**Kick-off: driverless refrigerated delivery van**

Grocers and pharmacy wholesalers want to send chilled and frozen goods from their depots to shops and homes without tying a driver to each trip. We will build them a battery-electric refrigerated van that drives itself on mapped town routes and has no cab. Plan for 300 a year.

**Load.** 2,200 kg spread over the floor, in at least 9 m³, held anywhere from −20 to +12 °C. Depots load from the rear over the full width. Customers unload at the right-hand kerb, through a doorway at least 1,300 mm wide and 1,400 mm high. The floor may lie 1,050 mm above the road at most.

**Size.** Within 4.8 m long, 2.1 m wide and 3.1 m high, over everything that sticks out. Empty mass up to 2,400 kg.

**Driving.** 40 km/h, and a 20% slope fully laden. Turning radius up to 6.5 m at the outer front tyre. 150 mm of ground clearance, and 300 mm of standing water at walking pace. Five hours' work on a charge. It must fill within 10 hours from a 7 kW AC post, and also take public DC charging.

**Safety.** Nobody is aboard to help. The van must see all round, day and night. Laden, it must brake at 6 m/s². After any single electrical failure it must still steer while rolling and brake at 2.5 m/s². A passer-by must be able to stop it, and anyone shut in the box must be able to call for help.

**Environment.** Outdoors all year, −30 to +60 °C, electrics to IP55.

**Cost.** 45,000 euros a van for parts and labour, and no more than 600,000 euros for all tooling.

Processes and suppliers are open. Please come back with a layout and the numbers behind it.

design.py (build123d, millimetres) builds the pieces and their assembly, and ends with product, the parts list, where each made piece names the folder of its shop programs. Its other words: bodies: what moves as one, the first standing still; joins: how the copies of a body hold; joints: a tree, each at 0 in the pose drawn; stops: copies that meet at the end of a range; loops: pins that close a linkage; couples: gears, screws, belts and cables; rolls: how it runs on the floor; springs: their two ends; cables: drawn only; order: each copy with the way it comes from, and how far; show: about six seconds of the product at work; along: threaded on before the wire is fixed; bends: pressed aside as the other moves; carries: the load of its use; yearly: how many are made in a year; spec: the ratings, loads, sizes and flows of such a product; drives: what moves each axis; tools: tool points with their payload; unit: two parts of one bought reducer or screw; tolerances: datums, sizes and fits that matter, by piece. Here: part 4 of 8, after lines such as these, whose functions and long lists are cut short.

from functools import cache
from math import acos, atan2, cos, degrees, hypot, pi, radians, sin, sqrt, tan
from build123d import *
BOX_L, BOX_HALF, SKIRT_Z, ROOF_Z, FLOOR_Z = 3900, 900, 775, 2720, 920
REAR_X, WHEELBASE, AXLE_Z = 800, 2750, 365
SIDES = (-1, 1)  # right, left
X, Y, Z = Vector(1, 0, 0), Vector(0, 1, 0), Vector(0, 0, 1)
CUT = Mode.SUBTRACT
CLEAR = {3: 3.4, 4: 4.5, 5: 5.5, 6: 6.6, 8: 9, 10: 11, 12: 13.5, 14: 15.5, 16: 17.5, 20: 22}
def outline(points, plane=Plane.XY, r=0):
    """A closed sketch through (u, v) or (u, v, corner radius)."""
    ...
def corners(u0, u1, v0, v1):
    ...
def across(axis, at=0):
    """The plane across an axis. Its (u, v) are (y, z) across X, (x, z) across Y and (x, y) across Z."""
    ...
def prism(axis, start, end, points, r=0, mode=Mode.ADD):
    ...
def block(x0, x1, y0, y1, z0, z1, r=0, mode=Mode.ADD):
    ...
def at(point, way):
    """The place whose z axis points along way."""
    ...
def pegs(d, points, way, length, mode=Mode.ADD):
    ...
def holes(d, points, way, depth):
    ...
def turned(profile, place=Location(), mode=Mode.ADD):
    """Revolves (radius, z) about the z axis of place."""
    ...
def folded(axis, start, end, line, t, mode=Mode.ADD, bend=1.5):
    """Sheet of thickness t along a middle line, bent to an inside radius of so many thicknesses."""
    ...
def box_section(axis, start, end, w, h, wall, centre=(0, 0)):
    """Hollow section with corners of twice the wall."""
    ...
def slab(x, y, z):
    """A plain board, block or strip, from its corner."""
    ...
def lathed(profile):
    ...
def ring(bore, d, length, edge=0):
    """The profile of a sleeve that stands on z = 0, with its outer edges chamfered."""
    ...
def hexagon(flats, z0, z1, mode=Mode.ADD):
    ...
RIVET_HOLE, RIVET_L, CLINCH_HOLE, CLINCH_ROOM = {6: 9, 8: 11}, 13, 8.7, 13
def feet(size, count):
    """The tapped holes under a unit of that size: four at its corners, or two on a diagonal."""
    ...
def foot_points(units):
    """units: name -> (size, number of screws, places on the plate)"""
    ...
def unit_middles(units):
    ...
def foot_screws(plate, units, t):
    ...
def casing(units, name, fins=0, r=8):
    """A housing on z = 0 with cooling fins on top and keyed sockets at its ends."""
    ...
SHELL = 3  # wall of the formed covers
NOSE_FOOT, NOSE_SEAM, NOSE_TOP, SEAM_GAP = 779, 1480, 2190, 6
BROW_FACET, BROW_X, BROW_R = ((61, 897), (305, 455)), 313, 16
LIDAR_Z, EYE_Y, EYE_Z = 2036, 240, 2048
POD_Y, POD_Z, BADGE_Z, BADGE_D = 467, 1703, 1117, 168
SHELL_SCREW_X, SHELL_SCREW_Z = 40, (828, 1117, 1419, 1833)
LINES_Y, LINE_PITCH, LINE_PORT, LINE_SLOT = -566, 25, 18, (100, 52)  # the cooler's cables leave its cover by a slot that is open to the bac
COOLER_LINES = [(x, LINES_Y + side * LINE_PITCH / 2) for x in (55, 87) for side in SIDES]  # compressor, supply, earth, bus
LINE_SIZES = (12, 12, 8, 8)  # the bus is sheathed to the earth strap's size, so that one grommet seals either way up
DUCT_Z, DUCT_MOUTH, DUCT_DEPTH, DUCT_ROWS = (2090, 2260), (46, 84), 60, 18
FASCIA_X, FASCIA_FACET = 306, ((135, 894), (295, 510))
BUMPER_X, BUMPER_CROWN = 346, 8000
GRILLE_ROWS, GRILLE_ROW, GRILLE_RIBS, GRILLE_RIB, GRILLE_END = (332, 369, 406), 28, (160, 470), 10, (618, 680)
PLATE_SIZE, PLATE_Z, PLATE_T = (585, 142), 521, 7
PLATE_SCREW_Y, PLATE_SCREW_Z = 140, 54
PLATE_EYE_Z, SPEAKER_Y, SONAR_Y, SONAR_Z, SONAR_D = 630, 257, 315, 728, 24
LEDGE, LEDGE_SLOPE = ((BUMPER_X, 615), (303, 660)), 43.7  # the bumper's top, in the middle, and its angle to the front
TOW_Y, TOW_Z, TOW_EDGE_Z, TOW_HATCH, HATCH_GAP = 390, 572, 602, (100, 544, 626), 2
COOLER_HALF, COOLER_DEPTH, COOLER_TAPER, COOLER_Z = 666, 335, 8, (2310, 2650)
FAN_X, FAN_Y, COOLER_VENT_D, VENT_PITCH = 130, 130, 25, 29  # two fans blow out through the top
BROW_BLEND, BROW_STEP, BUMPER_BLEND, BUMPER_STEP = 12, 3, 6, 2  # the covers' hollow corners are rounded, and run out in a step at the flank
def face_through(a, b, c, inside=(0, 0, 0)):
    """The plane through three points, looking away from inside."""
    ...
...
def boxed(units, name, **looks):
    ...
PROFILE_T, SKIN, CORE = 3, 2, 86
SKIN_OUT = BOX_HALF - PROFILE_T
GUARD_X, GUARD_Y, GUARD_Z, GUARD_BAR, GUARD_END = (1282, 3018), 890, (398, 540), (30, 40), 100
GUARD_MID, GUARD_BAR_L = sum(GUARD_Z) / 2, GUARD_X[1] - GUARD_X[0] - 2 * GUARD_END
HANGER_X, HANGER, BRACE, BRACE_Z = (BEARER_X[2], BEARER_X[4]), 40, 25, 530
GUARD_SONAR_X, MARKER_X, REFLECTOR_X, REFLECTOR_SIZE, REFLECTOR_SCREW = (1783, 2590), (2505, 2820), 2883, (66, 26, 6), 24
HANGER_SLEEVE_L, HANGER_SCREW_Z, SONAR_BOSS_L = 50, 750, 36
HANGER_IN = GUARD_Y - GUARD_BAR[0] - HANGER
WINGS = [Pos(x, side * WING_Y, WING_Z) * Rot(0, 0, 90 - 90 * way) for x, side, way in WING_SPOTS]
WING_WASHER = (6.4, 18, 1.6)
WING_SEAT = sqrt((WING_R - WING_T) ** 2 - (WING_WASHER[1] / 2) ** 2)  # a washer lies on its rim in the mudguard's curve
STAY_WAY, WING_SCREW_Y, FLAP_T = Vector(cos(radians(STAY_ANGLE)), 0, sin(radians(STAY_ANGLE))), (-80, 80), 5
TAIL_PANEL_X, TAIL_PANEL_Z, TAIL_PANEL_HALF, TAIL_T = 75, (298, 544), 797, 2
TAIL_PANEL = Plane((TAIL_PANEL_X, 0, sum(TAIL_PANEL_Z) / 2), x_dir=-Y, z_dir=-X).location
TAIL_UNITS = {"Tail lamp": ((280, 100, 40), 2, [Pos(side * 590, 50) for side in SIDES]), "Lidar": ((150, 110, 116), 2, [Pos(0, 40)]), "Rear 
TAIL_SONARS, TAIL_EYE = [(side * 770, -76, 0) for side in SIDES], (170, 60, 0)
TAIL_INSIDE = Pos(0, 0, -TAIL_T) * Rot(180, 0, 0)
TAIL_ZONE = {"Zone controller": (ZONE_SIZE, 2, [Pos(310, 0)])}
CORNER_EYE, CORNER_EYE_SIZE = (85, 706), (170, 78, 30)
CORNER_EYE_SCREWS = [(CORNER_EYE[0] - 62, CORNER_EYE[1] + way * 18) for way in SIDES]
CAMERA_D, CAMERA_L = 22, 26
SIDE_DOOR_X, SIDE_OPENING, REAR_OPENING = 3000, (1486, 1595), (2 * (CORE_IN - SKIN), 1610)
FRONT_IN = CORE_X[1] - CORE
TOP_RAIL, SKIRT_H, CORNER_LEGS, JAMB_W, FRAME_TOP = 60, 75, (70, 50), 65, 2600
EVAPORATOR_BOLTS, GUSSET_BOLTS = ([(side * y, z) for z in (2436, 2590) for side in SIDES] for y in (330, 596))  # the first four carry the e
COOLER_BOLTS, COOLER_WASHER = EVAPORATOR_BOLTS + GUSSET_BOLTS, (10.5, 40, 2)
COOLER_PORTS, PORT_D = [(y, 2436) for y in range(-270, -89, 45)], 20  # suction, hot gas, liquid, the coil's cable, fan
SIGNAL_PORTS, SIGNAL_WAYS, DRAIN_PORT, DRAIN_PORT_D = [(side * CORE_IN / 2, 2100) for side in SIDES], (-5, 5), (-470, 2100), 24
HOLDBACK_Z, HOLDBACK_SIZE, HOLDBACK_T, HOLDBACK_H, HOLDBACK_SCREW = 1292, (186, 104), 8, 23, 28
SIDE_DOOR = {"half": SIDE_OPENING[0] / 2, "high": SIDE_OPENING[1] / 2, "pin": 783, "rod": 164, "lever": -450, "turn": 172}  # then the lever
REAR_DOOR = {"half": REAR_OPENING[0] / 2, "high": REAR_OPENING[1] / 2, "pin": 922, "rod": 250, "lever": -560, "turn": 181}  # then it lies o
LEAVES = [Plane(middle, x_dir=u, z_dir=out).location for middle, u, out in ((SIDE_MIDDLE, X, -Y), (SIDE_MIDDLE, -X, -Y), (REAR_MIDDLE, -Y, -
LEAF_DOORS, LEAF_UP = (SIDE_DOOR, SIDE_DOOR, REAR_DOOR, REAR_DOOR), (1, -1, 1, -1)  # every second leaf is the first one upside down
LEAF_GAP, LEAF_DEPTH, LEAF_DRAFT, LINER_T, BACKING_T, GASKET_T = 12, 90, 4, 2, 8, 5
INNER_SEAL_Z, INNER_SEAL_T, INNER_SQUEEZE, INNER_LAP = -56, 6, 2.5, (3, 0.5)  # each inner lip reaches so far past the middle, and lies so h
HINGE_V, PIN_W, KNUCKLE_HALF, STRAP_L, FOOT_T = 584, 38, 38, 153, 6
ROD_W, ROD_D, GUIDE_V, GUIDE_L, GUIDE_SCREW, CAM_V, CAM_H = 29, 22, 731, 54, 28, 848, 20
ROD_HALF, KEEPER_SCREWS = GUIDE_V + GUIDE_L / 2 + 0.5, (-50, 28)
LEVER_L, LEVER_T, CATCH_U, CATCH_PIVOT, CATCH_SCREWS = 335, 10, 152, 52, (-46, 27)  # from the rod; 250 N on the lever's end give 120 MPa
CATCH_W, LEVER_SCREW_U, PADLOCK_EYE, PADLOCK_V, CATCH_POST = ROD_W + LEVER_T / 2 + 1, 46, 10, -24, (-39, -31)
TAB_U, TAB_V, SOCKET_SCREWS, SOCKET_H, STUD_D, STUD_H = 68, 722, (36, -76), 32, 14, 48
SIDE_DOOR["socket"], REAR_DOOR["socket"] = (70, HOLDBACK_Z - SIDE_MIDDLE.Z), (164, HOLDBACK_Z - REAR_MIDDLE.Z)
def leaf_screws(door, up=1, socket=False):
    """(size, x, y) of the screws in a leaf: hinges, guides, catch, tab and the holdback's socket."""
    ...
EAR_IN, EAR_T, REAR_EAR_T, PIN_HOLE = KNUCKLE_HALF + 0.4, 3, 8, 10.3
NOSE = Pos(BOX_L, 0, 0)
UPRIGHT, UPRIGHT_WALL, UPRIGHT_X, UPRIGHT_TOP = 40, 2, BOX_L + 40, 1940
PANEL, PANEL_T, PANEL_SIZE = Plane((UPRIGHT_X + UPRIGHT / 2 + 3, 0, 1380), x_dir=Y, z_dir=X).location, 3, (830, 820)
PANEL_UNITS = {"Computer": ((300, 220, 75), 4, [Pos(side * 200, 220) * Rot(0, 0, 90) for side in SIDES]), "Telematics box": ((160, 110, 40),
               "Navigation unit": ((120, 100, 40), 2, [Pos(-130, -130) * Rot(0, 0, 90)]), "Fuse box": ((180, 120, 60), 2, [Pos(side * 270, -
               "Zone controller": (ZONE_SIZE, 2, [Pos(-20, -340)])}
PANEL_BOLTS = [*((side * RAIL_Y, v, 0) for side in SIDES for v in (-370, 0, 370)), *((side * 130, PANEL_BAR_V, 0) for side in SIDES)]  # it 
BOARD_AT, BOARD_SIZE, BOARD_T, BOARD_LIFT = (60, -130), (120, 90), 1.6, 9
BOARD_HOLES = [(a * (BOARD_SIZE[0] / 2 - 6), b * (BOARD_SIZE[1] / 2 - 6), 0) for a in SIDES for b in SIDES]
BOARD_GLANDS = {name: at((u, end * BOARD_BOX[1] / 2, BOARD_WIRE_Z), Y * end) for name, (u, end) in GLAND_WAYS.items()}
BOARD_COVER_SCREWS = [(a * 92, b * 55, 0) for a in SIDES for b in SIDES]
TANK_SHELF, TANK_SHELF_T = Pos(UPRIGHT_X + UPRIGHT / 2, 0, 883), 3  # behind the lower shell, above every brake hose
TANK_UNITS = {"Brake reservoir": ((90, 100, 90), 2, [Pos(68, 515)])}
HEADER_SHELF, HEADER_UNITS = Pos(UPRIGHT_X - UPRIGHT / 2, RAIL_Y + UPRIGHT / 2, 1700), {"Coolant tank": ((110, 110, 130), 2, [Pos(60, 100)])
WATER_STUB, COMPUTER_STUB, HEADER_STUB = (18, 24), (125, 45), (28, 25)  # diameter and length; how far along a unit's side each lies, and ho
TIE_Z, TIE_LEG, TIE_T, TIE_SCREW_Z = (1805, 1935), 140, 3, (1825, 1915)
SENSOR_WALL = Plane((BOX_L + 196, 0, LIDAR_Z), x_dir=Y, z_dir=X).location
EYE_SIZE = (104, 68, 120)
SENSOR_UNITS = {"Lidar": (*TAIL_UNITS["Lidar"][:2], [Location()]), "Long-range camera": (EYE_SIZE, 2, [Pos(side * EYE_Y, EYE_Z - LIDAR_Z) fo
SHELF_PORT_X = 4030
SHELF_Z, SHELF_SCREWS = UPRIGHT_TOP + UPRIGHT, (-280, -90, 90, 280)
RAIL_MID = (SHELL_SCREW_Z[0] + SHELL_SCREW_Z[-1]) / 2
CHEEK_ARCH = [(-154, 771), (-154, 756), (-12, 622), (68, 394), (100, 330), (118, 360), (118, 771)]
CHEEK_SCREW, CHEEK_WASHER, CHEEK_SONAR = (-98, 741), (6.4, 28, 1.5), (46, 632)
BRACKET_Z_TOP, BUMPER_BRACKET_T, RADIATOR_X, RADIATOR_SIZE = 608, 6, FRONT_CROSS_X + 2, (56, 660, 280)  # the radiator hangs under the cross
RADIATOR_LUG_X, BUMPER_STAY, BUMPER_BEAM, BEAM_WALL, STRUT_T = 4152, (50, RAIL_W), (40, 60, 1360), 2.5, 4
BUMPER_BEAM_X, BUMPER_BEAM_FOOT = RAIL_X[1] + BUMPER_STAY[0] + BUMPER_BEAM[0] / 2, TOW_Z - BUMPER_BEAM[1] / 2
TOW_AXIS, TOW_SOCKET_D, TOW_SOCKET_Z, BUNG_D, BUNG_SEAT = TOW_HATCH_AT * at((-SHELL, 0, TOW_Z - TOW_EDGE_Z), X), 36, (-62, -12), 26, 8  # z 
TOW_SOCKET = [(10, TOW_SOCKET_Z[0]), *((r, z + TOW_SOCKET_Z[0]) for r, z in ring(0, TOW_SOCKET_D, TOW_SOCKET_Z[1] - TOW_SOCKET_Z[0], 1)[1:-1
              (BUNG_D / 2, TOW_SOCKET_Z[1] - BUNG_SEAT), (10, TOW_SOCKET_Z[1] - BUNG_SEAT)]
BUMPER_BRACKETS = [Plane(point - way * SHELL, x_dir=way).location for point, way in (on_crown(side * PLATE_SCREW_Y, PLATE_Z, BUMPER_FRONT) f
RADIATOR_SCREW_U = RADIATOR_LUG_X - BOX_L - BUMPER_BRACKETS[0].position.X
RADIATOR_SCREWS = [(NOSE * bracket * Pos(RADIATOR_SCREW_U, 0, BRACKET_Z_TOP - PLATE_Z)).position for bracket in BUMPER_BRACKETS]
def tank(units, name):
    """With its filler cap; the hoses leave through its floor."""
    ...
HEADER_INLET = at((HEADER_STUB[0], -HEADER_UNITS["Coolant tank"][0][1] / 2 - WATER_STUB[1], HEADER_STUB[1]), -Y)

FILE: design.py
def make_coolant_tank():
    """The coolant runs through it, and leaves its air there."""
    with BuildPart() as part:
        tank(HEADER_UNITS, "Coolant tank")
        pegs(WATER_STUB[0], [HEADER_INLET.position], Y, WATER_STUB[1])
    return part.part


def make_sensor_bracket():
    """Its upright wall lies on z = 0 and carries the lidar's heat away."""
    foot, back = SHELF_Z - LIDAR_Z + 2, UPRIGHT_X - SENSOR_WALL.position.X
    with BuildPart() as part:
        folded(X, -310, 310, [(foot, back - 20), (foot, -2), (66, -2)], 4)
        holes(CLEAR[6], foot_points(SENSOR_UNITS), -Z, 4)
        holes(20, unit_middles(SENSOR_UNITS), -Z, 4)
        holes(20, [(p.X, foot - 2, SHELF_PORT_X - SENSOR_WALL.position.X) for p in unit_middles(SENSOR_UNITS)], Y, 4)
        holes(CLEAR[6], [(y, foot - 2, back) for y in SHELF_SCREWS], Y, 4)
    return part.part


def make_long_range_camera():
    x, y, z = EYE_SIZE
    with BuildPart() as part:
        block(-x / 2, x / 2, -y / 2, y / 2, 0, z - 12, 12)
        extrude(outline(corners(-41, 41, -28, 28), across(Z, z - 12), 14), 24, taper=12)
        turned([(0, z + 6), (10, z + 4), (19, z + 12), (0, z + 12)], mode=CUT)
        holes(6, feet((x, y), 2), Z, 14)
    return part.part


SENSOR_SQUEEZE = 1.4


def sensor_gasket(outer, inner, foot):
    """A rubber frame between a sensor's face and the bezel, drawn as far into the bezel as it is squeezed"""
    top = BOX_L + BROW_X - SENSOR_WALL.position.X + SENSOR_SQUEEZE
    with BuildPart() as part:
        for (x, y), r, mode in ((outer, 16, Mode.ADD), (inner, 4, CUT)):
            block(-x / 2, x / 2, -y / 2, y / 2, foot, top, r, mode)
    return part.part


def make_lidar_gasket():
    return sensor_gasket((164, 122), (140, 100), TAIL_UNITS["Lidar"][0][2] - 20)


def make_camera_gasket():
    return sensor_gasket((110, 76), (84, 58), EYE_SIZE[2] - 12)


def make_bezel():
    with BuildPart() as part:
        prism(X, 0, SHELL, BEZEL_OUTLINE, 8)
        prism(X, 0, SHELL, corners(-77, 77, LIDAR_Z - 56, LIDAR_Z + 56), 6, CUT)
        for side in SIDES:
            prism(X, 0, SHELL, corners(side * EYE_Y - 50, side * EYE_Y + 50, EYE_Z - 33, EYE_Z + 33), 12, CUT)
    return part.part


POD_R, POD_EYE, HOOD_EYE = 42, Rot(0, 24, 0) * Pos(0, 0, 32), Pos(-48, 0, 0) * Rot(0, 1, 0) * Pos(0, 0, 27) * Rot(0, -90, 0)
BEAK_FOOT, BEAK_L, BEAK_HALF = 606, 67, 22
BEAK_EYE = Pos(BEAK_L, 0, 0) * Rot(0, -1, 0) * at((0, 0, PLATE_EYE_Z - BEAK_FOOT), X)
CAMERA_SEAT = CAMERA_D + 0.2


def pod_body(wall):
    with BuildPart() as body:
        with Locations((0, 0, -2)):
            Sphere(POD_R - wall)
        split(bisect_by=Plane(POD_EYE).offset(-wall), keep=Keep.BOTTOM)
    return body.part


def hood_body(wall):
    line = [(50, 0), (42, 30), (26, 44), (2, 50), (-48, 50)]
    faces = [*(sloping(a, b, (0, 20)) for a, b in zip(line, line[1:])), Plane(HOOD_EYE), face_through((0, 24, 0), (50, 24, 0), (0, 23, 50))]
    return faceted((-60, 60, 30, -10, 60), faces, 6, wall)


def beak_body(wall):
    """From the fascia, down over the ledge"""
    faces = [sloping((0, 78), (BEAK_L, 48), (0, 20)), Plane(BEAK_EYE), face_through((0, BEAK_HALF, 0), (20, BEAK_HALF, 0), (0, BEAK_HALF - 2, 78))]
    return faceted((-10, 80, 30, -10, 90), faces, 4, wall)


def beak_seat():
    """The bumper under its flanks, where the ledge lies a little lower than in the middle"""
    (x0, z0), gap, fall = LEDGE[0], 0.1, 1
    ledge = lambda x: z0 - BEAK_FOOT - fall + (x0 - FASCIA_X - x) / tan(radians(LEDGE_SLOPE))
    with BuildPart() as part:
        prism(Y, -60, 60, [(-40, -5), (x0 - FASCIA_X + gap, -5), (x0 - FASCIA_X + gap, ledge(x0 - FASCIA_X)), (gap, ledge(0), BUMPER_BLEND + 1), (gap, 76), (-40, 76)])
    return part.part


def beak_moulding():
    with BuildPart() as part:
        trimmed_shell(beak_body, 0, 0, 100)
        add(beak_seat(), mode=CUT)
    return part.part


def housing_moulding(body):
    with BuildPart() as part:
        trimmed_shell(body, -100, 0, 100)
    return part.part


def camera_housing(body, eye):
    with BuildPart() as part:
        add(housing_moulding(body))
        pierce(CAMERA_SEAT, [(eye.position, Plane(eye).z_dir)])
    return part.part


def make_camera_pod():
    return camera_housing(pod_body, POD_EYE)


def make_side_hood():
    """Shelters a rearward camera, and the stop button below it."""
    return camera_housing(hood_body, HOOD_EYE)


def make_plate_camera_housing():
    with BuildPart() as part:
        add(beak_moulding())
        pierce(CAMERA_SEAT, [(BEAK_EYE.position, Plane(BEAK_EYE).z_dir)])
    return part.part


def make_cargo_camera():
    return lathed([(0, 0), (40, 0), (40, 14), (30, 14), (26, 36, 18), (0, 42)])


def make_cargo_lamp():
    with BuildPart() as part:
        block(-150, 150, -35, 35, 0, 20, 30)
    return part.part


def make_door_sensor():
    with BuildPart() as part:
        block(-25, 25, -20, 20, 0, 24, 6)
    return part.part


def make_alarm_button():
    """For anyone shut in: it sounds the speakers, calls the operator and keeps the van standing."""
    return lathed([(0, 0), (35, 0), (33, 20), (20, 20), (19, 28, 4), (0, 28)])


def make_stop_button():
    return lathed([(0, -45), (10, -45), (10, -19), (11, -18), (11, 0), (15, 0), (15, 6), (10, 6), (10, 20), (15, 20), (15, 28, 3), (0, 32)])


STOP_COLLAR = [(20, 0), (23, 0), (23, 1.5), (19, 20), (16, 20)]


def make_stop_collar():
    return lathed(STOP_COLLAR)


def make_ring_nut():
    with BuildPart() as part:
        hexagon(28, 0, 7)
        holes(22, [(0, 0, 0)], Z, 7)
    return part.part


def make_sounder():
    r = SONAR_D / 2 - 0.05
    return lathed([(0, -24), (r, -24), (r, 0), (19, 0), (18, 3), (12, 3), (12, 1.5), (0, 1.5)])


def make_microphone():
    return lathed([(0, -16), (6.95, -16), (6.95, 0), (10, 0), (9, 2), (0, 2)])


BADGE = [(0, 0), (BADGE_D / 2, 0), (BADGE_D / 2 - 0.2, 3), (BADGE_D / 2 - 3, 6), (BADGE_D / 2 - 10, 6), (BADGE_D / 2 - 13, 3), (0, 3)]


def make_badge_plinth():
    return lathed(BADGE)


LAMP_SIZE, LAMP_T, LAMP_U = (390, 110), 12, 83


def make_headlamp():
    x, y = LAMP_SIZE
    with BuildPart() as part:
        block(-x / 2, x / 2, -y / 2, y / 2, 0, LAMP_T, 6)
        chamfer(part.edges().group_by(Axis.Z)[-1], 4)
        pegs(24, [(0, 0, 0)], -Z, 22)
        for way in SIDES:
            block(way * LAMP_U - 74, way * LAMP_U + 74, -40, 40, LAMP_T - 4, LAMP_T, 10, CUT)
            pegs(44, [(way * LAMP_U, 0, LAMP_T - 4)], Z, 3)
        holes(5, [(u, 0, 0) for u in (-170, 170)], Z, 10)
    return part.part


def make_lamp_ring():
    """The light guide round one element"""
    with BuildPart() as part:
        block(-74, 74, -40, 40, 0, 6, 10)
        block(-58, 58, -24, 24, 0, 6, 5, CUT)
    return part.part


def curved_panel(half, z0, z1, r_in, t):
    """A strip that follows the bumper's crown"""
    with BuildPart() as part:
        with Locations(Pos(BUMPER_X - BUMPER_CROWN, 0, (z0 + z1) / 2) * Rot(0, 0, 180)):
            Cylinder(r_in + t, z1 - z0)
            Cylinder(r_in, z1 - z0, mode=CUT)
        block(0, 400, -half, half, z0, z1, mode=Mode.INTERSECT)
    return part.part


def make_plate_holder():
    with BuildPart() as part:
        add(curved_panel(PLATE_SIZE[0] / 2, PLATE_Z - PLATE_SIZE[1] / 2, PLATE_Z + PLATE_SIZE[1] / 2, BUMPER_CROWN, PLATE_T))
        pierce(CLEAR[6], [(point + way * PLATE_T, way) for point, way in PLATE_SCREWS])
    return part.part


GRILLE_BACK = (690, GRILLE_ROWS[0] - 2, GRILLE_ROWS[-1] + GRILLE_ROW + 10)
GRILLE_OPENING = corners(-GRILLE_RIBS[1], GRILLE_RIBS[1], GRILLE_ROWS[1] - 4, GRILLE_ROWS[-1] + GRILLE_ROW + 20)


def make_grille_blank():
    """Shuts the outer slots and the lowest row."""
    with BuildPart() as part:
        add(curved_panel(*GRILLE_BACK, BUMPER_CROWN - 2 * SHELL - 0.14, SHELL))
        prism(X, 0, 400, GRILLE_OPENING, mode=CUT)
        half, z0, z1 = GRILLE_BACK
        prism(X, 0, 400, [(8 - GRILLE_END[0], z0), (GRILLE_END[0] - 8, z0), (half, z1), (-half, z1)], mode=Mode.INTERSECT)
    return part.part


def make_tow_cover():
    """Flush in the bumper's hatch; the origin is the edge between front and ledge."""
    (width, z0, z1), t, slope = TOW_HATCH, SHELL, radians(LEDGE_SLOPE)
    knee, rise = Vector(-t / 2, -t / 2 * tan(slope / 2)), z1 - HATCH_GAP - TOW_EDGE_Z
    with BuildPart() as part:
        folded(Y, HATCH_GAP - width / 2, width / 2 - HATCH_GAP, [(knee.X, z0 + HATCH_GAP - TOW_EDGE_Z), (knee.X, knee.Y), (knee.X - rise * tan(slope), knee.Y + rise)], t, bend=3)
        fillet([edge for edge in part.edges() if abs(edge.length - t) < 0.01], 8)
    return part.part


def make_tow_socket():
    """M20, for a screw-in towing eye"""
    return lathed(TOW_SOCKET)


def make_tow_bung():
    """Holds the cover, and keeps the thread clean."""
    r, mouth = BUNG_D / 2, TOW_SOCKET_Z[1]
    return lathed([(0, mouth - BUNG_SEAT + 1), (r - 1, mouth - BUNG_SEAT + 1), (r + 0.3, mouth - 5), (r + 0.3, mouth), (r + 4, mouth), (r + 4, 0), (0, 0)])


def make_bumper_beam():
    """Along y, about its middle"""
    x, z, length = BUMPER_BEAM
    axis = Pos(-BUMPER_BEAM_X, 0, -TOW_Z) * TOW_AXIS
    with BuildPart() as part:
        box_section(Y, -length / 2, length / 2, x, z, BEAM_WALL)
        holes(TOW_SOCKET_D + 0.3, [axis.position], -Plane(axis).z_dir, 80)
    return part.part


def make_bumper_stay():
    """Stands over the rail's end."""
    return tube(RAIL_TOP - BUMPER_BEAM_FOOT, *BUMPER_STAY[::-1], BEAM_WALL)


def make_bumper_strut():
    """From the stay down to the bumper's floor"""
    (point, way), t = FLOOR_SCREWS[0], STRUT_T
    back, seat = RAIL_X[1] - BOX_L - t / 2, point - Y * point.Y - way * SHELL
    level = lambda x: seat.Z - ((x - seat.X) * way.X + t / 2) / way.Z
    with BuildPart() as part:
        folded(Y, -15, 15, [(back, RAIL_FOOT - 5), *((x, level(x)) for x in (back, seat.X - 14))], t, bend=1)
        pierce(CLINCH_HOLE, [(seat, way)])
    return part.part


def make_bumper_bracket():
    """The origin lies behind the bumper between its two screws."""
    t = BUMPER_BRACKET_T
    back, top = FRONT_CROSS_X + CROSS_SIZE[0] / 2 - BOX_L - BUMPER_BRACKETS[0].position.X + t / 2 + 0.4, BRACKET_Z_TOP - PLATE_Z - t / 2
    with BuildPart() as part:
        folded(Y, -20, 20, [(back, top + 90), (back, top), (-t / 2, top), (-t / 2, -PLATE_SCREW_Z - 16)], t)
        holes(6, [(0, 0, way * PLATE_SCREW_Z) for way in SIDES], -X, t)
        holes(CLEAR[8], [(RADIATOR_SCREW_U, 0, top + t / 2)], -Z, t)
    return part.part


def make_radiator():
    """With its fan; it hangs from z = 0."""
    x, y, z = RADIATOR_SIZE
    with BuildPart() as part:
        block(-x / 2, x / 2, -y / 2, y / 2, -z, 0, 8)
        pegs(250, [(-x / 2, 0, -z / 2)], -X, 50)
        pegs(18, [(-x / 2, side * 290, -40) for side in SIDES], -X, 24)
        for p in RADIATOR_SCREWS:
            block(0, p.X - RADIATOR_X + 12, p.Y - 15, p.Y + 15, -24, 0, 6)
        holes(8, [(p.X - RADIATOR_X, p.Y, 0) for p in RADIATOR_SCREWS], -Z, 18)
    return part.part


def make_front_radar():
    x, y, z = RADAR_SIZE
    with BuildPart() as part:
        block(-x / 2, x / 2, -y / 2, y / 2, 0, z, 8)
        block(-RADAR_SCREW_Y - 10, RADAR_SCREW_Y + 10, -10, 10, 0, FOOT_T, 6)
        holes(CLEAR[6], [(side * RADAR_SCREW_Y, 0, 0) for side in SIDES], Z, FOOT_T)
    return part.part


def make_nose_rail():
    """Bonded to the box's corner; the shells are screwed to it. Turned over, it serves the other side."""
    low, high = (on_flank(x, 0, 1, SHELL + 1.5)[0] for x in (1.5, 53))
    half = RAIL_MID - SHELL_SCREW_Z[0] + 8
    with BuildPart() as part:
        folded(Z, -half, half, [(1.5, BOX_HALF - CORNER_LEGS[1]), (1.5, low.Y), (high.X, high.Y)], 3)
        pierce(CLINCH_HOLE, [on_flank(SHELL_SCREW_X, z, 1, SHELL) for z in {way * (z - RAIL_MID) for z in SHELL_SCREW_Z for way in SIDES}])
    return part.part


def make_nose_bracket():
    """Bonded to the front wall, under the top of the upper shell"""
    way = BROW_TOP.z_dir
    level = lambda x: NOSE_TOP - (x * way.X + SHELL + 1.5) / way.Z
    with BuildPart() as part:
        folded(Y, -40, 40, [(1.5 - PROFILE_T, NOSE_TOP - 60), *((x, level(x)) for x in (1.5 - PROFILE_T, 50))], 3)
        pierce(CLINCH_HOLE, [(point - Y * point.Y - way * SHELL, way) for point, _ in TOP_SCREWS[:1]])
    return part.part


def make_bumper_cheek():
    """Round the front wheel, on z = 0 in the plane of the nose's side"""
    a, b, c, d, e, *rest = CHEEK_ARCH
    with BuildPart() as part:
        with BuildSketch(Plane.XY.offset(-SHELL / 2)):
            with BuildLine():
                ThreePointArc(b, c, d)
                Polyline(d, e, *rest, a, b)
            make_face()
        extrude(amount=SHELL, dir=Z)
        holes(CLEAR[6], [(*CHEEK_SCREW, -SHELL)], Z, 2 * SHELL)
        holes(SONAR_D, [(*CHEEK_SONAR, -SHELL)], Z, 2 * SHELL)
    return part.part


def make_cheek_tab():
    with BuildPart() as part:
        block(-14, 34, -14, SKIRT_Z - CHEEK_SCREW[1], -3, 3)
        holes(6, [(0, 0, -3)], Z, 6)
    return part.part


CHEEKS = [NOSE * Plane(point, x_dir=X - way * way.X, z_dir=-way * side).location for side in SIDES for point, way in [on_flank(0, 0, side, 1.5 * SHELL)]]

# ---------------------------------------------------------------- cooler
COOLER_FLOOR, COOLER_T = NOSE * Pos(0, 0, 2330), 3
COOLER_UNITS = {"Condenser coil": ((44, 1130, 290), 2, [Pos(272, 0)]), "Compressor": ((130, 240, 150), 4, [Pos(150, -400)]),
                "Receiver drier": ((70, 70, 200), 2, [Pos(150, 540)]), "Cooler controller": ((140, 160, 90), 2, [Pos(100, 380) * Rot(0, 0, 90)])}
FAN_SHELF, FAN_SHELF_SIZE, FAN_D = NOSE * Pos(0, 0, 2561), (245, 500), 200
SHELF_UNITS = {"Condenser fan": ((220, 220, 70), 2, [Pos(FAN_X, side * FAN_Y) for side in SIDES])}
# The cover is the fans' plenum. Foam seals it to the coil's face, the fans' outlets, the wall and the cables, so that all their air comes through the coil.
COIL_SEAL, COIL_WINDOW, FAN_COLLAR, LINE_PAD, FOAM_SQUEEZE, RIM_SQUEEZE = (567, 296), (552, 13, 281), (204, 220), (5, 112, 36), 1.5, 1
SHELF_RIB = (222, 45)  # where it stands, and how high
GUSSET_Y, INTAKE, OUTLET_D, OUTLET_Z = 622, corners(-140, -12, 50, 190), 164, 108
EVAPORATOR_FLOOR, EVAPORATOR_SIZE = Pos(FRONT_IN - SKIN, 0, 2412), (400, 780, 208)
PAN_FALL, DRAIN_AT, SPIGOT = (-16, 4), (-16, -360), (10, 12, 30)  # the floor's middle at the wall and at the front: it falls 3 degrees to the drain
EVAPORATOR_FRONT, EVAPORATOR_UNITS = Plane((-EVAPORATOR_SIZE[0], 0, OUTLET_Z), x_dir=-Y, z_dir=-X).location, {"Evaporator fan": ((200, 200, 90), 4, [Location()])}
FAN_FLANGE_T, FAN_BARREL = 6, 176  # the fan sits outside, 110 from the coil, and comes off by itself
COIL_X, COIL_SIZE, COIL_FEET = -220, (140, EVAPORATOR_SIZE[1] - 4, EVAPORATOR_SIZE[2]), ((-45, 160), (45, 70))  # it fills the housing from side to side and up to the lid, and hangs clear of the floor
LID_SCREWS, LID_HOLE = [(a * 45, b * (COIL_SIZE[1] / 2 - 15), COIL_SIZE[2]) for a in SIDES for b in SIDES], 7.5  # wide holes, as the screws lie far apart
COIL_SCREWS = [at((x, side * COIL_SIZE[1] / 2, z), Y * side) for side in SIDES for x, z in COIL_FEET]
PAN_UP = Vector(PAN_FALL[1] - PAN_FALL[0], 0, EVAPORATOR_SIZE[0] - 2).normalized()
DRAIN = at(Vector(*DRAIN_AT, PAN_FALL[0] - (DRAIN_AT[0] + 1) * PAN_UP.X / PAN_UP.Z) + PAN_UP, -PAN_UP)


def make_cooler_base():
    t, z0 = COOLER_T, COOLER_FLOOR.position.Z
    ear = lambda x: COOLER_HALF - x * tan(radians(3)) - (SHELL + t / 2) / cos(radians(3))
    with BuildPart() as part:
        folded(Y, -630, 630, [(-t / 2, 305), (-t / 2, -t / 2), (300, -t / 2)], t)
        folded(Z, 40, 260, [(60, -ear(60)), (-t / 2, -ear(-t / 2)), (-t / 2, ear(-t / 2)), (60, ear(60))], t)
        holes(CLEAR[10], [(0, y, z - z0) for y, z in COOLER_BOLTS], -X, t)
        holes(PORT_D, [(0, y, z - z0) for y, z in COOLER_PORTS], -X, t)
        holes(LINE_PORT, [(x, y, 0) for x, y in COOLER_LINES], -Z, t)
        holes(7.5, foot_points(COOLER_UNITS), -Z, t)
        pierce(CLINCH_HOLE, [(point - Z * z0, way) for point, way in COOLER_SCREW_SPOTS])
    return part.part


def make_cooler_gusset():
    with BuildPart() as part:
        prism(Y, 0, COOLER_T, [(8, 0), (290, 0), (290, 20), (20, 290), (0, 290), (0, 8)])
    return part.part


def make_cooler_rib():
    """Carries the shelf from gusset to gusset."""
    return slab(COOLER_T, 2 * GUSSET_Y, SHELF_RIB[1])


def make_coil_seal():
    """On the coil's face; like the other foam seals it is drawn as far into the cover as it is squeezed."""
    (half, high), (window, z0, z1) = COIL_SEAL, COIL_WINDOW
    (depth, _, _), _, (place,) = COOLER_UNITS["Condenser coil"]
    x0, x1 = place.position.X + depth / 2, COOLER_DEPTH - SHELL + FOAM_SQUEEZE
    with BuildPart() as part:
        prism(X, x0, x1, corners(-half, half, 0, high))
        prism(X, x0, x1, corners(-window, window, z0, z1), mode=CUT)
    return part.part


def make_fan_collar():
    """From a fan's outlet up to the cover's sloping roof"""
    roof = COOLER_Z[1] - FAN_X * COOLER_TAPER / COOLER_DEPTH - SHELL + FOAM_SQUEEZE - FAN_SHELF.position.Z - SHELF_UNITS["Condenser fan"][0][2]
    with BuildPart() as part:
        turned(ring(*FAN_COLLAR, 2 * roof))
        split(bisect_by=Plane((0, 0, roof), z_dir=(COOLER_TAPER, 0, COOLER_DEPTH)), keep=Keep.BOTTOM)
    return part.part


def make_cover_seal():
    """Between the cover's rim and the wall"""
    with BuildPart() as part:
        add(cooler_cover_body(0))
        add(cooler_cover_body(SHELL), mode=CUT)
        block(-PROFILE_T, RIM_SQUEEZE, -1000, 1000, 2250, 2700, mode=Mode.INTERSECT)
    return part.part


def make_line_pad():
    """Under the shelf, over the cover's slot; slit to each hole"""
    (x0, x1, half), depth = LINE_PAD, COOLER_FLOOR.position.Z - COOLER_Z[0] - SHELL
    with BuildPart() as part:
        block(x0, x1, LINES_Y - half, LINES_Y + half, -depth, -COOLER_T)
        for d, (x, y) in zip(LINE_SIZES, COOLER_LINES):
            holes(d + 0.4, [(x, y, 0)], -Z, depth)
    return part.part


def make_fan_shelf():
    (x, y), t = FAN_SHELF_SIZE, COOLER_T
    with BuildPart() as part:
        folded(X, 0, x, [(-y / 2, -50), (-y / 2, -t / 2), (y / 2, -t / 2), (y / 2, -50)], t)
        holes(FAN_D, unit_middles(SHELF_UNITS), -Z, t)
        holes(7.5, foot_points(SHELF_UNITS), -Z, t)
    return part.part


def fins(x, y, z):
    """Of a block between two end plates"""
    with Locations((0, 0, z / 2 + 6)), GridLocations(x, 1, 2, 1), Locations(*[(0, 0, h) for h in range(24 - z // 2, z // 2 - 24, 24)]):
        Box(6, y - 60, 12, mode=CUT)


def impeller(mouth, d, depth):
    """mouth: the middle of a fan's outlet, with z pointing in; a finger guard lies there."""
    turned(corners(0.2 * d, d / 2, 0, depth), mouth, CUT)
    with Locations(mouth * Pos(0, 0, depth / 2)), PolarLocations(0.33 * d, 5):
        Box(0.3 * d, 0.22 * d, 3, rotation=(30, 0, 0))
    with Locations(mouth * Pos(0, 0, 2)), PolarLocations(0, 2, angular_range=180):
        Box(d + 4, 4, 4)
    for r in range(round(0.2 * d) + 9, d // 2 - 5, 11):
        turned(corners(r, r + 2, 0, 2), mouth)


def make_condenser_coil():
    with BuildPart() as part:
        casing(COOLER_UNITS, "Condenser coil", r=2)
        fins(*COOLER_UNITS["Condenser coil"][0])
    return part.part


def make_condenser_fan():
    depth = SHELF_UNITS["Condenser fan"][0][2]
    with BuildPart() as part:
        casing(SHELF_UNITS, "Condenser fan")
        impeller(at(Z * depth, -Z), FAN_D, depth)
    return part.part


def make_evaporator_coil():
    x, y, z = COIL_SIZE
    with BuildPart() as part:
        block(-x / 2, x / 2, -y / 2, y / 2, 0, z, 2)
        fins(x, y, z)
        for screw in COIL_SCREWS:
            holes(6, [screw.position], -Plane(screw).z_dir, 14)
        holes(6, LID_SCREWS, -Z, 14)
    return part.part


def make_evaporator_fan():
    x, y, z = EVAPORATOR_UNITS["Evaporator fan"][0]
    with BuildPart() as part:
        block(-x / 2, x / 2, -y / 2, y / 2, 0, FAN_FLANGE_T, 8)
        pegs(FAN_BARREL, [(0, 0, 0)], Z, z)
        impeller(at(Z * z, -Z), OUTLET_D, z)
        holes(CLEAR[6], foot_points(EVAPORATOR_UNITS), Z, FAN_FLANGE_T)
    return part.part


def make_compressor():
    (x, y, z), count, _ = COOLER_UNITS["Compressor"]
    with BuildPart() as part:
        block(-x / 2, x / 2, -y / 2, y / 2, 0, 20, 10)
        pegs(x - 6, [(0, -y / 2, 76)], Y, y)
        block(-50, 50, -y / 2, -20, 100, z, 8)
        pegs(24, [(0, 40, 130), (0, 95, 130)], Z, z - 130)
        holes(6, feet((x, y), count), Z, 14)
    return part.part


def make_receiver_drier():
    (x, y, z), count, _ = COOLER_UNITS["Receiver drier"]
    with BuildPart() as part:
        block(-x / 2, x / 2, -y / 2, y / 2, 0, 16, 8)
        turned([(0, 16), (30, 16), (30, z, 12), (0, z)])
        holes(6, feet((x, y), count), Z, 14)
    return part.part


def make_cooler_controller():
    return boxed(COOLER_UNITS, "Cooler controller")


def make_evaporator_housing():
    """With its welded sides it is the drip pan; its floor has no hole but the drain."""
    (x, y, z), z0 = EVAPORATOR_SIZE, EVAPORATOR_FLOOR.position.Z
    with BuildPart() as part:
        folded(Y, -y / 2, y / 2, [(-1, z), (-1, PAN_FALL[0]), (1 - x, PAN_FALL[1]), (1 - x, z)], 2)
        holes(CLEAR[10], [(0, u, v - z0) for u, v in EVAPORATOR_BOLTS], -X, 2)
        holes(PORT_D, [(0, u, v - z0) for u, v in COOLER_PORTS], -X, 2)
        holes(OUTLET_D, [(-x, 0, OUTLET_Z)], X, 2)
        holes(CLINCH_HOLE, [(EVAPORATOR_FRONT * Pos(p)).position for p in foot_points(EVAPORATOR_UNITS)], X, 2)
        holes(SPIGOT[1] + 0.2, [DRAIN.position + PAN_UP], -PAN_UP, 4)
    return part.part


def make_evaporator_side():
    """Ties the housing's front to its back; the air comes in by the window, ahead of the coil and over the pan's rim."""
    x, _, z = EVAPORATOR_SIZE
    pan = lambda u: DRAIN.position.Z - (u - DRAIN.position.X) * PAN_UP.X / PAN_UP.Z
    with BuildPart() as part:
        prism(Y, 0, 2, [(2 - x, pan(2 - x), 3), (-2, pan(-2), 3), (-2, z), (2 - x, z)])
        prism(Y, 0, 2, INTAKE, 12, CUT)
        holes(CLEAR[6], [(COIL_X + u, 0, v) for u, v in COIL_FEET], Y, 2)
    return part.part


def make_evaporator_lid():
    """Lies on the housing's rim and on the coil, so that the fan draws through the fins alone."""
    x, y, z = EVAPORATOR_SIZE
    with BuildPart() as part:
        block(-x, 0, -y / 2, y / 2, z, z + 2)
        holes(LID_HOLE, [(COIL_X + u, v, z) for u, v, _ in LID_SCREWS], Z, 2)
    return part.part


def make_drain_spigot():
    return lathed(ring(*SPIGOT))


def make_air_probe():
    with BuildPart() as part:
        block(-20, 20, -10, 10, 0, 16, 4)
        pegs(6, [(20, 0, 10)], X, 36)
    return part.part


# ---------------------------------------------------------------- where the copies stand; a screw's or nut's z axis is the way it comes from
def facing(origin, x_dir, z_dir):
    return Plane(Vector(origin), x_dir=x_dir, z_dir=z_dir).location


def on_nose(spots, lift=0):
    return [NOSE * at(point + way * lift, way) for point, way in spots]


def mounted(plate, units, name):
    return [plate * place for place in units[name][2]]

UP, ACROSS, OVER = Rot(0, -90, 0), Rot(0, 0, 90), Rot(180, 0, 0)  # x upward, x to the left, upside down
FLIP = {1: Location(), -1: OVER}
SPRING_PINS = [(spring * Pos(x, 0, EYE_RISE + z), half + CHEEK_T, side) for spring, side in zip(SPRINGS, SPRING_SIDES)
               for x, z, half in ((SPRING_HALF, 0, RAIL_W / 2), (-SPRING_HALF, 0, SHACKLE_GAP / 2), (-SPRING_HALF, SHACKLE_L, SHACKLE_GAP / 2))]
SPRING_BOLTS = [pin * at(Y * side * half, Y * side) for pin, half, side in SPRING_PINS]
SPRING_NUTS = [pin * at(-Y * side * half, -Y * side) for pin, half, side in SPRING_PINS]
U_BOLT_NUTS = [spring * Pos(x, y, PACK_TOP + CLAMP_T) for spring in SPRINGS for x, y in U_BOLT_ENDS]
STOP_PADS = [spring * Pos(0, 0, RAIL_FOOT - AXLE_Z) for spring in SPRINGS]
BUMP_STOPS = [pad * Pos(0, 0, -STOP_PAD_H[k // 2]) for k, pad in enumerate(STOP_PADS)]
SHACKLE_SLEEVES = [spring * at((-SPRING_HALF, -RAIL_W / 2, EYE_RISE + SHACKLE_L), Y) for spring in SPRINGS]
DAMPER_BUSHES = [pin * Pos(0, 0, DAMPER_SHOULDER) for pins in DAMPER_PINS for pin in pins]
DAMPER_WASHERS = [bush * Pos(0, 0, DAMPER_SLEEVE[2]) for bush in DAMPER_BUSHES]
DAMPER_NUTS = [washer * Pos(0, 0, DAMPER_WASHER[2]) for washer in DAMPER_WASHERS]
WHEEL_STUDS = [wheel * Pos(x, y, WHEEL_FACE - FLANGE_T) for wheel in WHEELS for x, y, _ in STUDS]
WHEEL_NUTS = [wheel * Pos(x, y, WHEEL_FACE + DISC_T) for wheel in WHEELS for x, y, _ in STUDS]
HUB_CAP_SCREWS = [wheel * Pos(x, y, HUB_END + 12) for wheel in WHEELS for x, y, _ in CAP_SCREWS]
BRAKE_DISC_SCREWS = [wheel * at((x, y, ROTOR_Z[0] - TONE_T), -Z) for wheel in WHEELS for x, y, _ in ROTOR_SCREWS]
CALIPER_SCREWS = [corner * at((x, y, BRACKET_Z[0]), -Z) for corner in CORNERS[:2] for x, y, _ in CALIPER_BOLTS]
SPINDLE_SCREWS, FRONT_CALIPER_SCREWS = ([corner * at((x, y, KNUCKLE_BACK), -Z) for corner in CORNERS[2:] for x, y, _ in points] for points in (STUB_SCREWS, CALIPER_BOLTS))
CALIPER_BRACKETS = [corner * Pos(0, 0, BRACKET_Z[side > 0]) * FLIP[-side] for corner, side in zip(CORNERS, SIDES)]
SPEED_SENSORS, FRONT_SENSORS = ([corner * at((x, -side * y, z), -Z) for corner, side in zip(axle, SIDES)]
                                for axle, (x, y, _), z in ((CORNERS[:2], SPEED_SENSOR, BRACKET_Z[0]), (CORNERS[2:], FRONT_SENSOR, KNUCKLE_BACK)))
THRUST_WASHERS, KINGPIN_CAPS = ([pin * at(Z * way * z, Z * way) for pin in KINGPINS for way in SIDES] for z in (EYE_HALF, LUG_OUT))
KINGPIN_BUSHES = [pin * at(Z * way * LUG_IN, Z * way) for pin in KINGPINS for way in SIDES]
KINGPIN_SCREWS = [pin * at((KINGPIN_GROOVE[0] + 16, 0, 0), X) for pin in KINGPINS]
RACK_BUSHES = [FRONT_AXLE * facing((RACK_X, side * (HOUSING_HALF - RACK_SEAT_L), ROD_Z), Z, Y * side) for side in SIDES]
BELLOWS = [FRONT_AXLE * facing((RACK_X, side * HOUSING_HALF, ROD_Z), X, Y * side) for side in SIDES]
RACK_SCREWS = [FRONT_AXLE * Pos(x, y, 0) for x, y in HOUSING_SCREWS]
STEERING_MOTOR_SCREWS = [FRONT_AXLE * Pos(x, y, 0) for x, y in GEARMOTOR_SCREWS]
BALL_NUTS = [end * Pos(0, 0, TAPER_Z[1]) for end in ROD_ENDS]
PINION_AT = FRONT_AXLE * Pos(PINION_X, 0, 0)
STEERING_GEAR, AXLE_AHEAD, AXLE_UP = PINION_AT * Pos(0, 0, HOUSING_Z[1]), Plane(FRONT_AXLE).x_dir, Plane(FRONT_AXLE).z_dir
GEAR_CASE_SCREWS = [CASES[1] * Pos(x, y, CASE_FLANGE) for x, y in CASE_SCREWS]
AXLE_TUBE_SCREWS = [case * Pos(x, y, CASE_NOSE + AXLE_FLANGE_T) for case in CASES for x, y, _ in TUBE_SCREWS]
LAY_BEARINGS = [case * Pos(LAY_X, 0, BOSS_Z) for case in CASES]
RESOLVER_BOLTS = [MOTOR * Pos(x, y, RESOLVER_Z + 4) for x, y, _ in RESOLVER_SCREWS]
RING_GEAR_SCREWS = [DIFF * at((x, y, -62), -Z) for x, y, _ in RING_SCREWS]
MOTOR_BOLTS = [MOTOR * Pos(x, y, MOTOR_Z[1] + 10) for x, y, _ in TIE_BOLTS]
BATTERY_SCREWS = [at((BATTERY_X[0] + x, y, LID_Z - TRAY_T - FLANGE_PLATE_T), -Z) for x, y in BATTERY_BOLTS]
BATTERY_FEET = [Pos(BATTERY_X[0] + x, y) * Rot(0, 0, 180 * (y < 0)) for x, y in BATTERY_BOLTS]
DECK_SCREWS, INLET_SCREWS = foot_screws(DECK, DECK_UNITS, DECK_T), foot_screws(INLET_AT, INLET_UNITS, INLET_T)
DECK_MOUNTS, PANEL_MOUNTS = [DECK * at(Vector(p) - Z * DECK_T, -Z) for p in DECK_BOLTS], [PANEL * Pos(p) for p in PANEL_BOLTS]
AUX_BATTERY, AUX_SCREWS, TANK_SCREWS = mounted(AUX_SHELF, AUX_UNITS, "Auxiliary battery")[0], foot_screws(AUX_SHELF, AUX_UNITS, AUX_SHELF_T), foot_screws(TANK_SHELF, TANK_UNITS, TANK_SHELF_T)
HEADER, HEADER_SCREWS = mounted(HEADER_SHELF, HEADER_UNITS, "Coolant tank")[0], foot_screws(HEADER_SHELF, HEADER_UNITS, TANK_SHELF_T)
MAST_TIES = [Pos(UPRIGHT_X, side * (RAIL_Y - UPRIGHT / 2), sum(TIE_Z) / 2) * FLIP[side] for side in SIDES]
TIE_SCREWS = [at((UPRIGHT_X, side * (RAIL_Y - UPRIGHT / 2 - TIE_T), z), -Y * side) for side in SIDES for z in TIE_SCREW_Z]
FUSE_BLOCK_AT = AUX_BATTERY * Pos(0, 0, AUX_UNITS["Auxiliary battery"][0][2])
EARTH_STUDS = [*(at((x + way * CROSS_SIZE[0] / 2, y, 680), X * way) for x, y, way in ((CROSS_X[1], 45, -1), (CROSS_X[3], 100, 1))), at((UPRIGHT_X, -RAIL_Y - UPRIGHT / 2, 1860), -Y),
               at((FRONT_CROSS_X - CROSS_SIZE[0] / 2, 60, 690), -X)]
PANEL_SCREWS, SENSOR_SCREWS = foot_screws(PANEL, PANEL_UNITS, PANEL_T), foot_screws(SENSOR_WALL, SENSOR_UNITS, 4)
TAIL_SCREWS = foot_screws(TAIL_PANEL, TAIL_UNITS, TAIL_T) + foot_screws(TAIL_PANEL * TAIL_INSIDE, TAIL_ZONE, TAIL_T)
ZONES = [place for plate, units in ((DECK, DECK_UNITS), (TAIL_PANEL * TAIL_INSIDE, TAIL_ZONE), (PANEL, PANEL_UNITS)) for place in mounted(plate, units, "Zone controller")]
COOLER_UNIT_SCREWS, EVAPORATOR_COIL = foot_screws(COOLER_FLOOR, COOLER_UNITS, COOLER_T), EVAPORATOR_FLOOR * Pos(COIL_X, 0, 0)
EVAPORATOR_FAN_SCREWS = [EVAPORATOR_FLOOR * EVAPORATOR_FRONT * Pos(x, y, FAN_FLANGE_T) for x, y, _ in foot_points(EVAPORATOR_UNITS)]
EVAPORATOR_SCREWS = EVAPORATOR_FAN_SCREWS + [EVAPORATOR_COIL * screw * Pos(0, 0, 2) for screw in (*COIL_SCREWS, *map(Pos, LID_SCREWS))]
FANS = mounted(FAN_SHELF, SHELF_UNITS, "Condenser fan")
AIR_PROBE, DRAIN_SLEEVE = facing((FRONT_IN - SKIN, 430, 2540), -Z, -X), at((BOX_L - PROFILE_T, *DRAIN_PORT), X)
DUCT_GROMMETS = [Pos(BOX_L - PROFILE_T, LINES_Y, z) * FLIP[way] for z, way in zip(DUCT_Z, SIDES)]
PORT_SEALS = [facing((BOX_L - PROFILE_T, y, z), Y, X) for y, z in SIGNAL_PORTS]
FAN_SCREWS, WALL_SLEEVES, SLEEVE_L = foot_screws(FAN_SHELF, SHELF_UNITS, COOLER_T), [at((BOX_L, y, z), X) for y, z in COOLER_PORTS], BOX_L - EVAPORATOR_FLOOR.position.X + 2
BOARD = PANEL * Pos(BOARD_AT)
GLANDS = [BOARD * gland for gland in BOARD_GLANDS.values()]
BOARD_SCREWS = [BOARD * Pos(x, y, BOARD_LIFT + BOARD_T) for x, y, _ in BOARD_HOLES]
COVER_SCREWS = [BOARD * Pos(x, y, 2) for x, y, _ in BOARD_COVER_SCREWS]
BRACKET_SCREWS = [Pos(UPRIGHT_X, y, SHELF_Z + 4) for y in SHELF_SCREWS]
RAIL_GROMMETS = [at((x, side * RAIL_IN, RAIL_Z), -Y * side) for x, side in ((GUARD_PORT_X, -1), (GUARD_PORT_X, 1), *((x, 1) for x in CHARGE_PORTS))]
BRACKET_GROMMETS = [place for p in unit_middles(SENSOR_UNITS) for eye in [SENSOR_WALL * at(p - Z * 4, -Z)] for place in (eye, Pos(SHELF_PORT_X, eye.position.Y, SHELF_Z + 4))]
COOLER_GROMMETS = [COOLER_FLOOR * Pos(x, y, 0) for x, y in COOLER_LINES]
FRONT_RADAR = facing((FRONT_CROSS_X + CROSS_SIZE[0] / 2, 0, RAIL_Z + RADAR_RISE), Y, X)
RADAR_SCREWS = [FRONT_RADAR * Pos(side * RADAR_SCREW_Y, 0, FOOT_T) for side in SIDES]
RADIATOR_BOLTS = [Pos(p) for p in RADIATOR_SCREWS]
CORNER_CAMERAS = [facing((CORNER_EYE[0], side * (TAIL_HALF + 4), CORNER_EYE[1]), X, Y * side) for side in SIDES]
CORNER_CAMERA_SCREWS = [at((x, side * TAIL_HALF, z), -Y * side) for side in SIDES for x, z in CORNER_EYE_SCREWS]
STAY_WASHERS = [wing * at(STAY_WAY * WING_SEAT + Y * y, -STAY_WAY) for wing in WINGS for y in WING_SCREW_Y]
FLAP_WASHERS = [wing * at((WING_SEAT, y, 0), -X) for wing in WINGS[:4] for y in WING_SCREW_Y]
MUDGUARD_SCREWS, FLAP_SCREWS = ([washer * Pos(0, 0, WING_WASHER[2]) for washer in washers] for washers in (STAY_WASHERS, FLAP_WASHERS))
BODY_BOLTS = [at((x, side * (RAIL_OUT + BODY_MOUNT_T), BODY_MOUNT_Z), Y * side) for side in SIDES for x in BODY_MOUNT_X]
BODY_NUTS = [at((x, side * RAIL_IN, BODY_MOUNT_Z), -Y * side) for side in SIDES for x in BODY_MOUNT_X]
GUARD_SONARS = [facing((x, side * (GUARD_Y - 4), GUARD_MID), X, Y * side) for side in SIDES for x in GUARD_SONAR_X]
MARKERS = [facing((x, side * (GUARD_Y - 24), GUARD_MID), X, Y * side) for side in SIDES for x in MARKER_X]
REFLECTORS = [facing((REFLECTOR_X, side * (GUARD_Y - 24), GUARD_MID), X, Y * side) for side in SIDES]
REFLECTOR_SCREWS = [place * Pos(way * REFLECTOR_SCREW, 0, REFLECTOR_SIZE[2]) for place in REFLECTORS for way in SIDES]
CORNER_REFLECTORS = [facing((140, side * (TAIL_HALF + 4), 650), X, Y * side) for side in SIDES]
HANGER_SCREWS = [facing((x, side * (HANGER_IN + HANGER + 2), HANGER_SCREW_Z), Z, Y * side) for side in SIDES for x in HANGER_X]
SONAR_BOSSES = [TAIL_PANEL * Pos(p) for p in TAIL_SONARS]
CHEEK_SONARS = [cheek * at((*CHEEK_SONAR, -side * SHELL / 2), -Z * side) for cheek, side in zip(CHEEKS, SIDES)]
SONARS = [*on_nose(BUMPER_SONARS), *CHEEK_SONARS, *GUARD_SONARS, *(boss * Pos(0, 0, SONAR_BOSS_L) for boss in SONAR_BOSSES)]
CHEEK_WASHERS = [cheek * at((*CHEEK_SCREW, -side * SHELL / 2), -Z * side) for cheek, side in zip(CHEEKS, SIDES)]
CHEEK_SCREWS, STRUT_SCREWS = [washer * Pos(0, 0, CHEEK_WASHER[2]) for washer in CHEEK_WASHERS], on_nose(FLOOR_SCREWS, CHEEK_WASHER[2])
REAR_HOLDBACK_X, SIDE_HOLDBACK_X = REAR_DOOR["pin"] - REAR_DOOR["socket"][0] - PIN_W, SIDE_DOOR_X - 2 * SIDE_DOOR["pin"] + SIDE_DOOR["socket"][0]
HOLDBACKS = [facing((x, side * SKIN_OUT, HOLDBACK_Z), X, Y * side) for x, side in ((REAR_HOLDBACK_X, -1), (REAR_HOLDBACK_X, 1), (SIDE_HOLDBACK_X, -1))]
HOLDBACK_SCREWS = [place * Pos(0, way * HOLDBACK_SCREW, HOLDBACK_T + 5) for place in HOLDBACKS for way in SIDES]
HINGES = [leaf * Pos(door["pin"], way * HINGE_V, PIN_W) for leaf, door in zip(LEAVES, LEAF_DOORS) for way in SIDES]
BACKINGS = [leaf * Pos(0, 0, -SKIN - BACKING_T / 2) * FLIP[up] for leaf, up in zip(LEAVES, LEAF_UP)]
HINGE_PINS, HINGE_NUTS = ([at(hinge.position + Z * way * (EAR_IN + (EAR_T, REAR_EAR_T)[k // 4]), Z * way) for k, hinge in enumerate(HINGES)] for way in (1, -1))
INNER_SEALS = [leaf * Pos(0, 0, (INNER_SEAL_T - INNER_LAP[1]) * (up > 0)) for leaf, up in zip(LEAVES, LEAF_UP)]
STRAP_BOLTS = [leaf * Pos(u, v, FOOT_T) for leaf, door in zip(LEAVES, LEAF_DOORS) for d, u, v in leaf_screws(door)[:6]]
ROD_FEET = [leaf * Pos(door["rod"], 0) for leaf, door in zip(LEAVES, LEAF_DOORS)]
GUIDES = [foot * Pos(0, up * v) for foot, up in zip(ROD_FEET, LEAF_UP) for v in (-GUIDE_V, 0, GUIDE_V)]  # lowest first
GUIDE_SCREWS = [guide * Pos(way * GUIDE_SCREW, 0, FOOT_T) for guide in GUIDES for way in SIDES]
LOCK_RODS = [foot * Pos(0, 0, ROD_W) for foot in ROD_FEET]
LEVERS = [rod * Pos(0, up * door["lever"]) for rod, door, up in zip(LOCK_RODS, LEAF_DOORS, LEAF_UP)]
LEVER_SCREWS = [lever * Pos(LEVER_SCREW_U, 0, LEVER_T / 2 + 3) for lever in LEVERS]
CAMS = [rod * FLIP[up * way] * Pos(0, ROD_HALF) for rod, up in zip(LOCK_RODS, LEAF_UP) for way in SIDES]
KEEPERS = [foot * Pos(0, up * way * CAM_V) for foot, up in zip(ROD_FEET, LEAF_UP) for way in SIDES]
KEEPER_BOLTS = [keeper * Pos(u, 0, 5) for keeper in KEEPERS for u in KEEPER_SCREWS]
CATCHES = [foot * Pos(CATCH_U, up * door["lever"]) * Rot(0, 0, 90 - 90 * up) for foot, door, up in zip(ROD_FEET, LEAF_DOORS, LEAF_UP)]
CATCH_BOLTS = [catch * Pos(0, v, FOOT_T) for catch in CATCHES for v in CATCH_SCREWS]
CATCH_PIVOTS = [catch * Pos(0, CATCH_PIVOT, CATCH_W) for catch in CATCHES]
TABS = [leaf * Pos(TAB_U, up * TAB_V) * Rot(0, 0, 90 - 90 * up) for leaf, up in zip(LEAVES[:2], LEAF_UP)]
TAB_SCREWS = [tab * Pos(0, 0, 3) for tab in TABS]
HOLDBACK_SOCKETS = [leaf * Pos(door["socket"][0], up * door["socket"][1]) * Rot(0, 0, 90 - 90 * up) for leaf, door, up in zip(LEAVES, LEAF_DOORS, LEAF_UP)][1:]  # the front side leaf has none
SOCKET_BOLTS = [socket * Pos(0, v, FOOT_T) for socket in HOLDBACK_SOCKETS for v in SOCKET_SCREWS]
THROUGH_BOLTS = [at((BOX_L, y, z), X) for y, z in COOLER_BOLTS]
THROUGH_NUTS = [at((FRONT_IN - SKIN - 2, y, z), -X) for y, z in COOLER_BOLTS]
THROUGH_WASHERS = [at((FRONT_IN - SKIN, y, z), -X) for y, z in GUSSET_BOLTS]
NOSE_SCREWS, COOLER_COVER_SCREWS, PLATE_BOLTS = on_nose(SHELL_SCREWS + TOP_SCREWS), on_nose(COOLER_SCREW_SPOTS), on_nose(PLATE_SCREWS, PLATE_T)
HEADLAMP_SCREWS = [NOSE * at(point - way * SHELL, -way) for point, way in LAMP_SCREWS]
HEADLAMPS = [NOSE * facing(point, way.cross(Z), way) for point, way in LAMPS]
